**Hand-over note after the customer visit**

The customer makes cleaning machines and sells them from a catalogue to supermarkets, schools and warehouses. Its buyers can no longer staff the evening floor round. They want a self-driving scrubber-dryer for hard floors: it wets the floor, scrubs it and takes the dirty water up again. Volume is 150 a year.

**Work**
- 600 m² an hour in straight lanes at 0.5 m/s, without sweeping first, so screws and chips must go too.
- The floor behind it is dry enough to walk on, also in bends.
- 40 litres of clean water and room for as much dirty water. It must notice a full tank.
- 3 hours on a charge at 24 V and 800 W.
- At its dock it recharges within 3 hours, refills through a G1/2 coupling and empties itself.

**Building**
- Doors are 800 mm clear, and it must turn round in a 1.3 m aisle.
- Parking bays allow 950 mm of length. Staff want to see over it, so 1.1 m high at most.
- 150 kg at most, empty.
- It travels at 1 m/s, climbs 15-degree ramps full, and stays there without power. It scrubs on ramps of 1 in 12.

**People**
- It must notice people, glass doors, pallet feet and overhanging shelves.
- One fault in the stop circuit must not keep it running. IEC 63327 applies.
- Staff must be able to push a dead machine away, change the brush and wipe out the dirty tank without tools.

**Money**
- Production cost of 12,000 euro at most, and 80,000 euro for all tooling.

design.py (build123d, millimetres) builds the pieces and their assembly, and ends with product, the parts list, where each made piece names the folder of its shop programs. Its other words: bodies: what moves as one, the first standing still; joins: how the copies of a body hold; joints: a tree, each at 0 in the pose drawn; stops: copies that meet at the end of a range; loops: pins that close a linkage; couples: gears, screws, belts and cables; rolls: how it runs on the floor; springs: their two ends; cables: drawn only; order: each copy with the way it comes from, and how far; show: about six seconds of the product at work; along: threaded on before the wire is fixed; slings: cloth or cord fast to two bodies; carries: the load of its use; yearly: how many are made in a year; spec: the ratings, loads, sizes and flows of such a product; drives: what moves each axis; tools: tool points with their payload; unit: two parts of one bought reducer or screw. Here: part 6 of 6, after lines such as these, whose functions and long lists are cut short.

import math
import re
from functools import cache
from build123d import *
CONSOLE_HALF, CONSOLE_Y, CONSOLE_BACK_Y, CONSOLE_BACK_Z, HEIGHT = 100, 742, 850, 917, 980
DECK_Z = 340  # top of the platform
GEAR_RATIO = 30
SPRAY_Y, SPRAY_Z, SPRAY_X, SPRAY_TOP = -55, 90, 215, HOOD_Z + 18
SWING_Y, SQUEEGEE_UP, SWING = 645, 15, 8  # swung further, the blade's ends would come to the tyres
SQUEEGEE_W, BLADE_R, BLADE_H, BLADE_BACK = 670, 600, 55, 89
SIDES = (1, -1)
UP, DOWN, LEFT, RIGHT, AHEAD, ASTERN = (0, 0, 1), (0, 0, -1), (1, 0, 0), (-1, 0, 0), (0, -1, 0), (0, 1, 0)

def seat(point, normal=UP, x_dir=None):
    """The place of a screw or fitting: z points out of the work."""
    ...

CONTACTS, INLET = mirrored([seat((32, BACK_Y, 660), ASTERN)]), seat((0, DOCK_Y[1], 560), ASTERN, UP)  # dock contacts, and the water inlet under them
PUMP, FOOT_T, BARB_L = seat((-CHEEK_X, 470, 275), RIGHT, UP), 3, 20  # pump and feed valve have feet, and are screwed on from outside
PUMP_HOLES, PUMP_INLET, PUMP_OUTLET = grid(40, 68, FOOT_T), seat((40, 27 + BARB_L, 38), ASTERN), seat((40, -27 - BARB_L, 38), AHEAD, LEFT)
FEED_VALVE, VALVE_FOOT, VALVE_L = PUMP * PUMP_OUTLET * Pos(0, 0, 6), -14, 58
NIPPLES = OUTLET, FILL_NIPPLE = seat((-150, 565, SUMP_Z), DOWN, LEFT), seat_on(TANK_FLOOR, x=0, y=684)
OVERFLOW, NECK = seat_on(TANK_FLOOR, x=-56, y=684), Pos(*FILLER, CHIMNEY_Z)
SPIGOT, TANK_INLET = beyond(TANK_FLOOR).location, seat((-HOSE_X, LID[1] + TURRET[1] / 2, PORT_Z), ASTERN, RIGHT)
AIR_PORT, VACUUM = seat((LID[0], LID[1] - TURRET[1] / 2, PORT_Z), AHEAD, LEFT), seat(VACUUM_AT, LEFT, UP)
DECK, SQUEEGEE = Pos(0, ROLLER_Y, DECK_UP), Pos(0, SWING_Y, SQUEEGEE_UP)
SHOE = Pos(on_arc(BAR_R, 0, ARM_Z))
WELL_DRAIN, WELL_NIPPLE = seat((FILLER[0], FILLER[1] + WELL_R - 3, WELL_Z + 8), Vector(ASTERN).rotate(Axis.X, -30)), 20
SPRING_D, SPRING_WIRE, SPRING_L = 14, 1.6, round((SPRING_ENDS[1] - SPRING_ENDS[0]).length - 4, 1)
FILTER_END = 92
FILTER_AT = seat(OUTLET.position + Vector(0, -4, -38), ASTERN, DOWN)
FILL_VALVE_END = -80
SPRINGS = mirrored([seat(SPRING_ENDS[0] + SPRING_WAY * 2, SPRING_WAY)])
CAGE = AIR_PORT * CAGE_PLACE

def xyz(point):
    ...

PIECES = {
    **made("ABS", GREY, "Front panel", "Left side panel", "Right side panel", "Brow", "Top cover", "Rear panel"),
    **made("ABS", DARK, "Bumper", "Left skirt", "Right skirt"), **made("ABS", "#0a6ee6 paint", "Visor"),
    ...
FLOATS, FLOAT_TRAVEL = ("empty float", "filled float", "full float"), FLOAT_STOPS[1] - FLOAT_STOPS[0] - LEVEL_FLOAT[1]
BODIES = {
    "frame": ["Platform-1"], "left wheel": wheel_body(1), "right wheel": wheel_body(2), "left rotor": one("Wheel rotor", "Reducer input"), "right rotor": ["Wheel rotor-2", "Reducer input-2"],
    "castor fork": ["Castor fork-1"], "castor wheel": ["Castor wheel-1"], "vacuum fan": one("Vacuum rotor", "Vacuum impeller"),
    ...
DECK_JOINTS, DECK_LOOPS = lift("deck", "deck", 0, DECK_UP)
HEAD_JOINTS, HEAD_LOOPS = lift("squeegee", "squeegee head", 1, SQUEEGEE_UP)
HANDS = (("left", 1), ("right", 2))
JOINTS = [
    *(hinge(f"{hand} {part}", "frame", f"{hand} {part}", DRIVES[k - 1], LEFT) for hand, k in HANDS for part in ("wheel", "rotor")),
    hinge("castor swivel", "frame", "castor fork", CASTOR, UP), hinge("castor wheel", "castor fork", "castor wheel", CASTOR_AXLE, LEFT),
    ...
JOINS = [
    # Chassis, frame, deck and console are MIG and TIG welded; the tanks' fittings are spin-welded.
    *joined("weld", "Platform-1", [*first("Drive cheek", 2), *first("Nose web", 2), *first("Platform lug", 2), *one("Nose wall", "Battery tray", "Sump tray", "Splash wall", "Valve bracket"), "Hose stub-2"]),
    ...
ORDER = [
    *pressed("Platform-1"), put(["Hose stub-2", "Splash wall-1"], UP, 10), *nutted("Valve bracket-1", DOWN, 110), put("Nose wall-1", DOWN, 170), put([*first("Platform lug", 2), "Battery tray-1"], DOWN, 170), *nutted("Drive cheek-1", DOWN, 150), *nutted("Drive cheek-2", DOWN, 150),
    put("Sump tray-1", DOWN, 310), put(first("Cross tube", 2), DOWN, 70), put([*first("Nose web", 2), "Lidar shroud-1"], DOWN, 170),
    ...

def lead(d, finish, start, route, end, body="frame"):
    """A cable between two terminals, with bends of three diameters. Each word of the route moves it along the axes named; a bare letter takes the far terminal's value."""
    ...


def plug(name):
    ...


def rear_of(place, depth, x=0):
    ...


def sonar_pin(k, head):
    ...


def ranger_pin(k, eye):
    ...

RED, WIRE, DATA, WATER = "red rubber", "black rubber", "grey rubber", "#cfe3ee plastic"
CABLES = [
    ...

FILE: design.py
    lead(3, DATA, sonar_pin(6, 1), "z755 x-234 y784 z", sonar_pin(8, 1)),

    lead(3, DATA, sonar_pin(8, 0), "y784 x", sonar_pin(7, 0)),
    lead(3, DATA, plug("mid bus"), "y z", sonar_pin(3, 1)),
    lead(3, DATA, sonar_pin(3, 0), "xy", sonar_pin(1, 1)),
    lead(3, DATA, sonar_pin(1, 0), "", sonar_pin(2, 0)),
    lead(3, DATA, sonar_pin(2, 1), "", sonar_pin(4, 0)),
    lead(3, DATA, plug("low bus"), "xy229z295 y", ranger_pin(6, 1)),
    lead(3, DATA, ranger_pin(6, 0), "x233z194 y z155", ranger_pin(5, 1)),
    lead(3, DATA, ranger_pin(5, 0), "", ranger_pin(2, 0)),
    lead(3, DATA, ranger_pin(2, 1), "xz116", ranger_pin(1, 1)),
    lead(3, DATA, ranger_pin(1, 0), "y57z119 x", ranger_pin(3, 0)),
    lead(3, DATA, ranger_pin(3, 1), "yz116", ranger_pin(4, 1)),
    lead(3, DATA, ranger_pin(4, 0), "", ranger_pin(7, 0)),
    lead(3, DATA, ranger_pin(7, 1), "xy161z150 x-249y242z294 y387 xz240", ranger_pin(8, 1)),
    # Clean water: fill valve to tank; the overflow, whose loop keeps the water in on a slope; the filler well's drain; strainer to pump; feed valve to spray bar
    lead(14, WATER, rear_of(INLET, -FILL_VALVE_END), "", FILL_NIPPLE * Pos(0, 0, 20)),
    lead(22, WATER, OVERFLOW * Pos(0, 0, 22), "z658 xy", seat((-210, 682, DECK_Z - 15))),
    lead(10, WATER, WELL_DRAIN * Pos(0, 0, WELL_NIPPLE), "xy", seat((168, 714, DECK_Z - 15))),
    lead(10, WATER, FILTER_AT * Pos(0, 0, FILTER_END), "x z", PUMP * PUMP_INLET),
    lead(10, WATER, FEED_VALVE * Pos(0, 0, VALVE_L), "x153 z250", DECK * seat((SPRAY_X, SPRAY_Y, SPRAY_TOP)), "deck"),
]

WATER_AT = [0, 470, 362]  # the middle of the solution, filled
product = {
    "name": "R2B autonomous scrubber-dryer", "yearly": 150, "pieces": PIECES, "bodies": BODIES, "joins": JOINS, "joints": JOINTS, "loops": DECK_LOOPS + HEAD_LOOPS, "order": ORDER, "cables": CABLES,
    "stops": [{"joint": "squeegee swing", "at": s * SWING, "between": ["Swing arm-1", "Stop screw-1"]} for s in SIDES]
    + [{"joint": name, "at": end, "between": [f"Level float-{k + 1}", f"Level switch-{k + 1}"]} for k, name in enumerate(FLOATS) for end in (0, FLOAT_TRAVEL)],
    "couples": [*({"follows": f"{hand} rotor", "drive": f"{hand} wheel", "ratio": GEAR_RATIO, "between": [f"Reducer input-{k}", f"Reducer output-{k}"], "unit": True} for hand, k in HANDS),
                {"follows": "brush motor", "drive": "roller", "between": ["Motor pulley-1", "Roller pulley-1"], "belt": "Belt-1"}],
    # A wheel gets 0.8 N m x 30 x 0.9 up to 600 degrees a second, and 800 on the level; 175 kg on 15 degrees ask 19.1 N m of it, and its brake holds 30.
    # With 40 l in either tank, or shared between them, and the water run to the back, the castor stays down to 18 degrees. The controller ramps at 0.5 m/s2, and reverses at 0.3 m/s.
    # The lifts have no brake; their screws lock themselves
    "drives": [*({"joint": f"{hand} wheel", "by": [f"Wheel stator-{k}", f"Wheel rotor-{k}"], "rated": 21.5, "peak": 45, "speed": 800, "brake": True} for hand, k in HANDS),
               {"joint": "roller", "by": ["Brush motor-1", "Brush rotor-1"], "rated": 2.8, "peak": 7, "speed": 5760},
               *({"joint": f"{name} lift", "by": [f"Actuator case-{k}", f"Actuator rod-{k}"], "rated": 500, "peak": 600, "speed": 10, "brake": True} for name, k in (("deck", 1), ("squeegee", 2))),
               {"joint": "vacuum fan", "by": ["Vacuum motor-1", "Vacuum rotor-1"], "rated": 0.17, "peak": 0.4, "speed": 90000}],
    "springs": [{"copy": f"Squeegee spring-{k + 1}", "from": ["frame", xyz(place)], "to": ["squeegee head", xyz(place * Pos(0, 0, SPRING_L))]} for k, place in enumerate(SPRINGS)],
    "slings": [["Suction hose-1", "frame", "squeegee"]],
    "rolls": {"along": AHEAD, "wheels": [["left wheel", "Tyre-1"], ["right wheel", "Tyre-2"], ["castor wheel", "Castor wheel-1"]]},
    "tools": [{"on": "Solution tank-1", "at": WATER_AT, "payload_kg": 40}],
    "carries": [{"on": ["Solution tank-1"], "newtons": 400}],
    "show": [{"move": {"deck lift": DECK_JOINTS[1]["range"][1], "squeegee lift": HEAD_JOINTS[1]["range"][1]}, "seconds": 1.2}, {"light": True, "seconds": 0.3},
             {"move": {"roll": 500, "roller": 1440, "vacuum fan": 2880, "squeegee swing": 6, "left trailer": 1910, "right trailer": 1910}, "seconds": 1.6, "steady": True},
             {"move": {"roll": 1000, "roller": 2880, "vacuum fan": 5760, "squeegee swing": -6, "left trailer": 3820, "right trailer": 3820}, "seconds": 1.6, "steady": True},
             {"move": {"deck lift": DECK_JOINTS[1]["range"][0], "squeegee lift": 0, "squeegee swing": 0}, "seconds": 1.3}],
    "spec": {"size": [SQUEEGEE_W, 860, HEIGHT], "grams": 130000, "volts": 24, "watts": 800, "run_hours": 3, "mates": [["Water inlet-1", "G1/2"]],
             "flows": [{"of": "air", "bar": 0.1, "in": xyz(SQUEEGEE * SHOE * Pos(0, -0.5, -20)), "out": xyz(TANK_INLET * Pos(0, 0, -10)), "bore": 10},  # into the tank, and on from behind the float's filter
                       {"of": "air", "bar": 0.1, "in": xyz(CAGE * Pos(0, 0, -12)), "out": xyz(VACUUM * Pos(0, 0, 6)), "bore": 18}]},
}
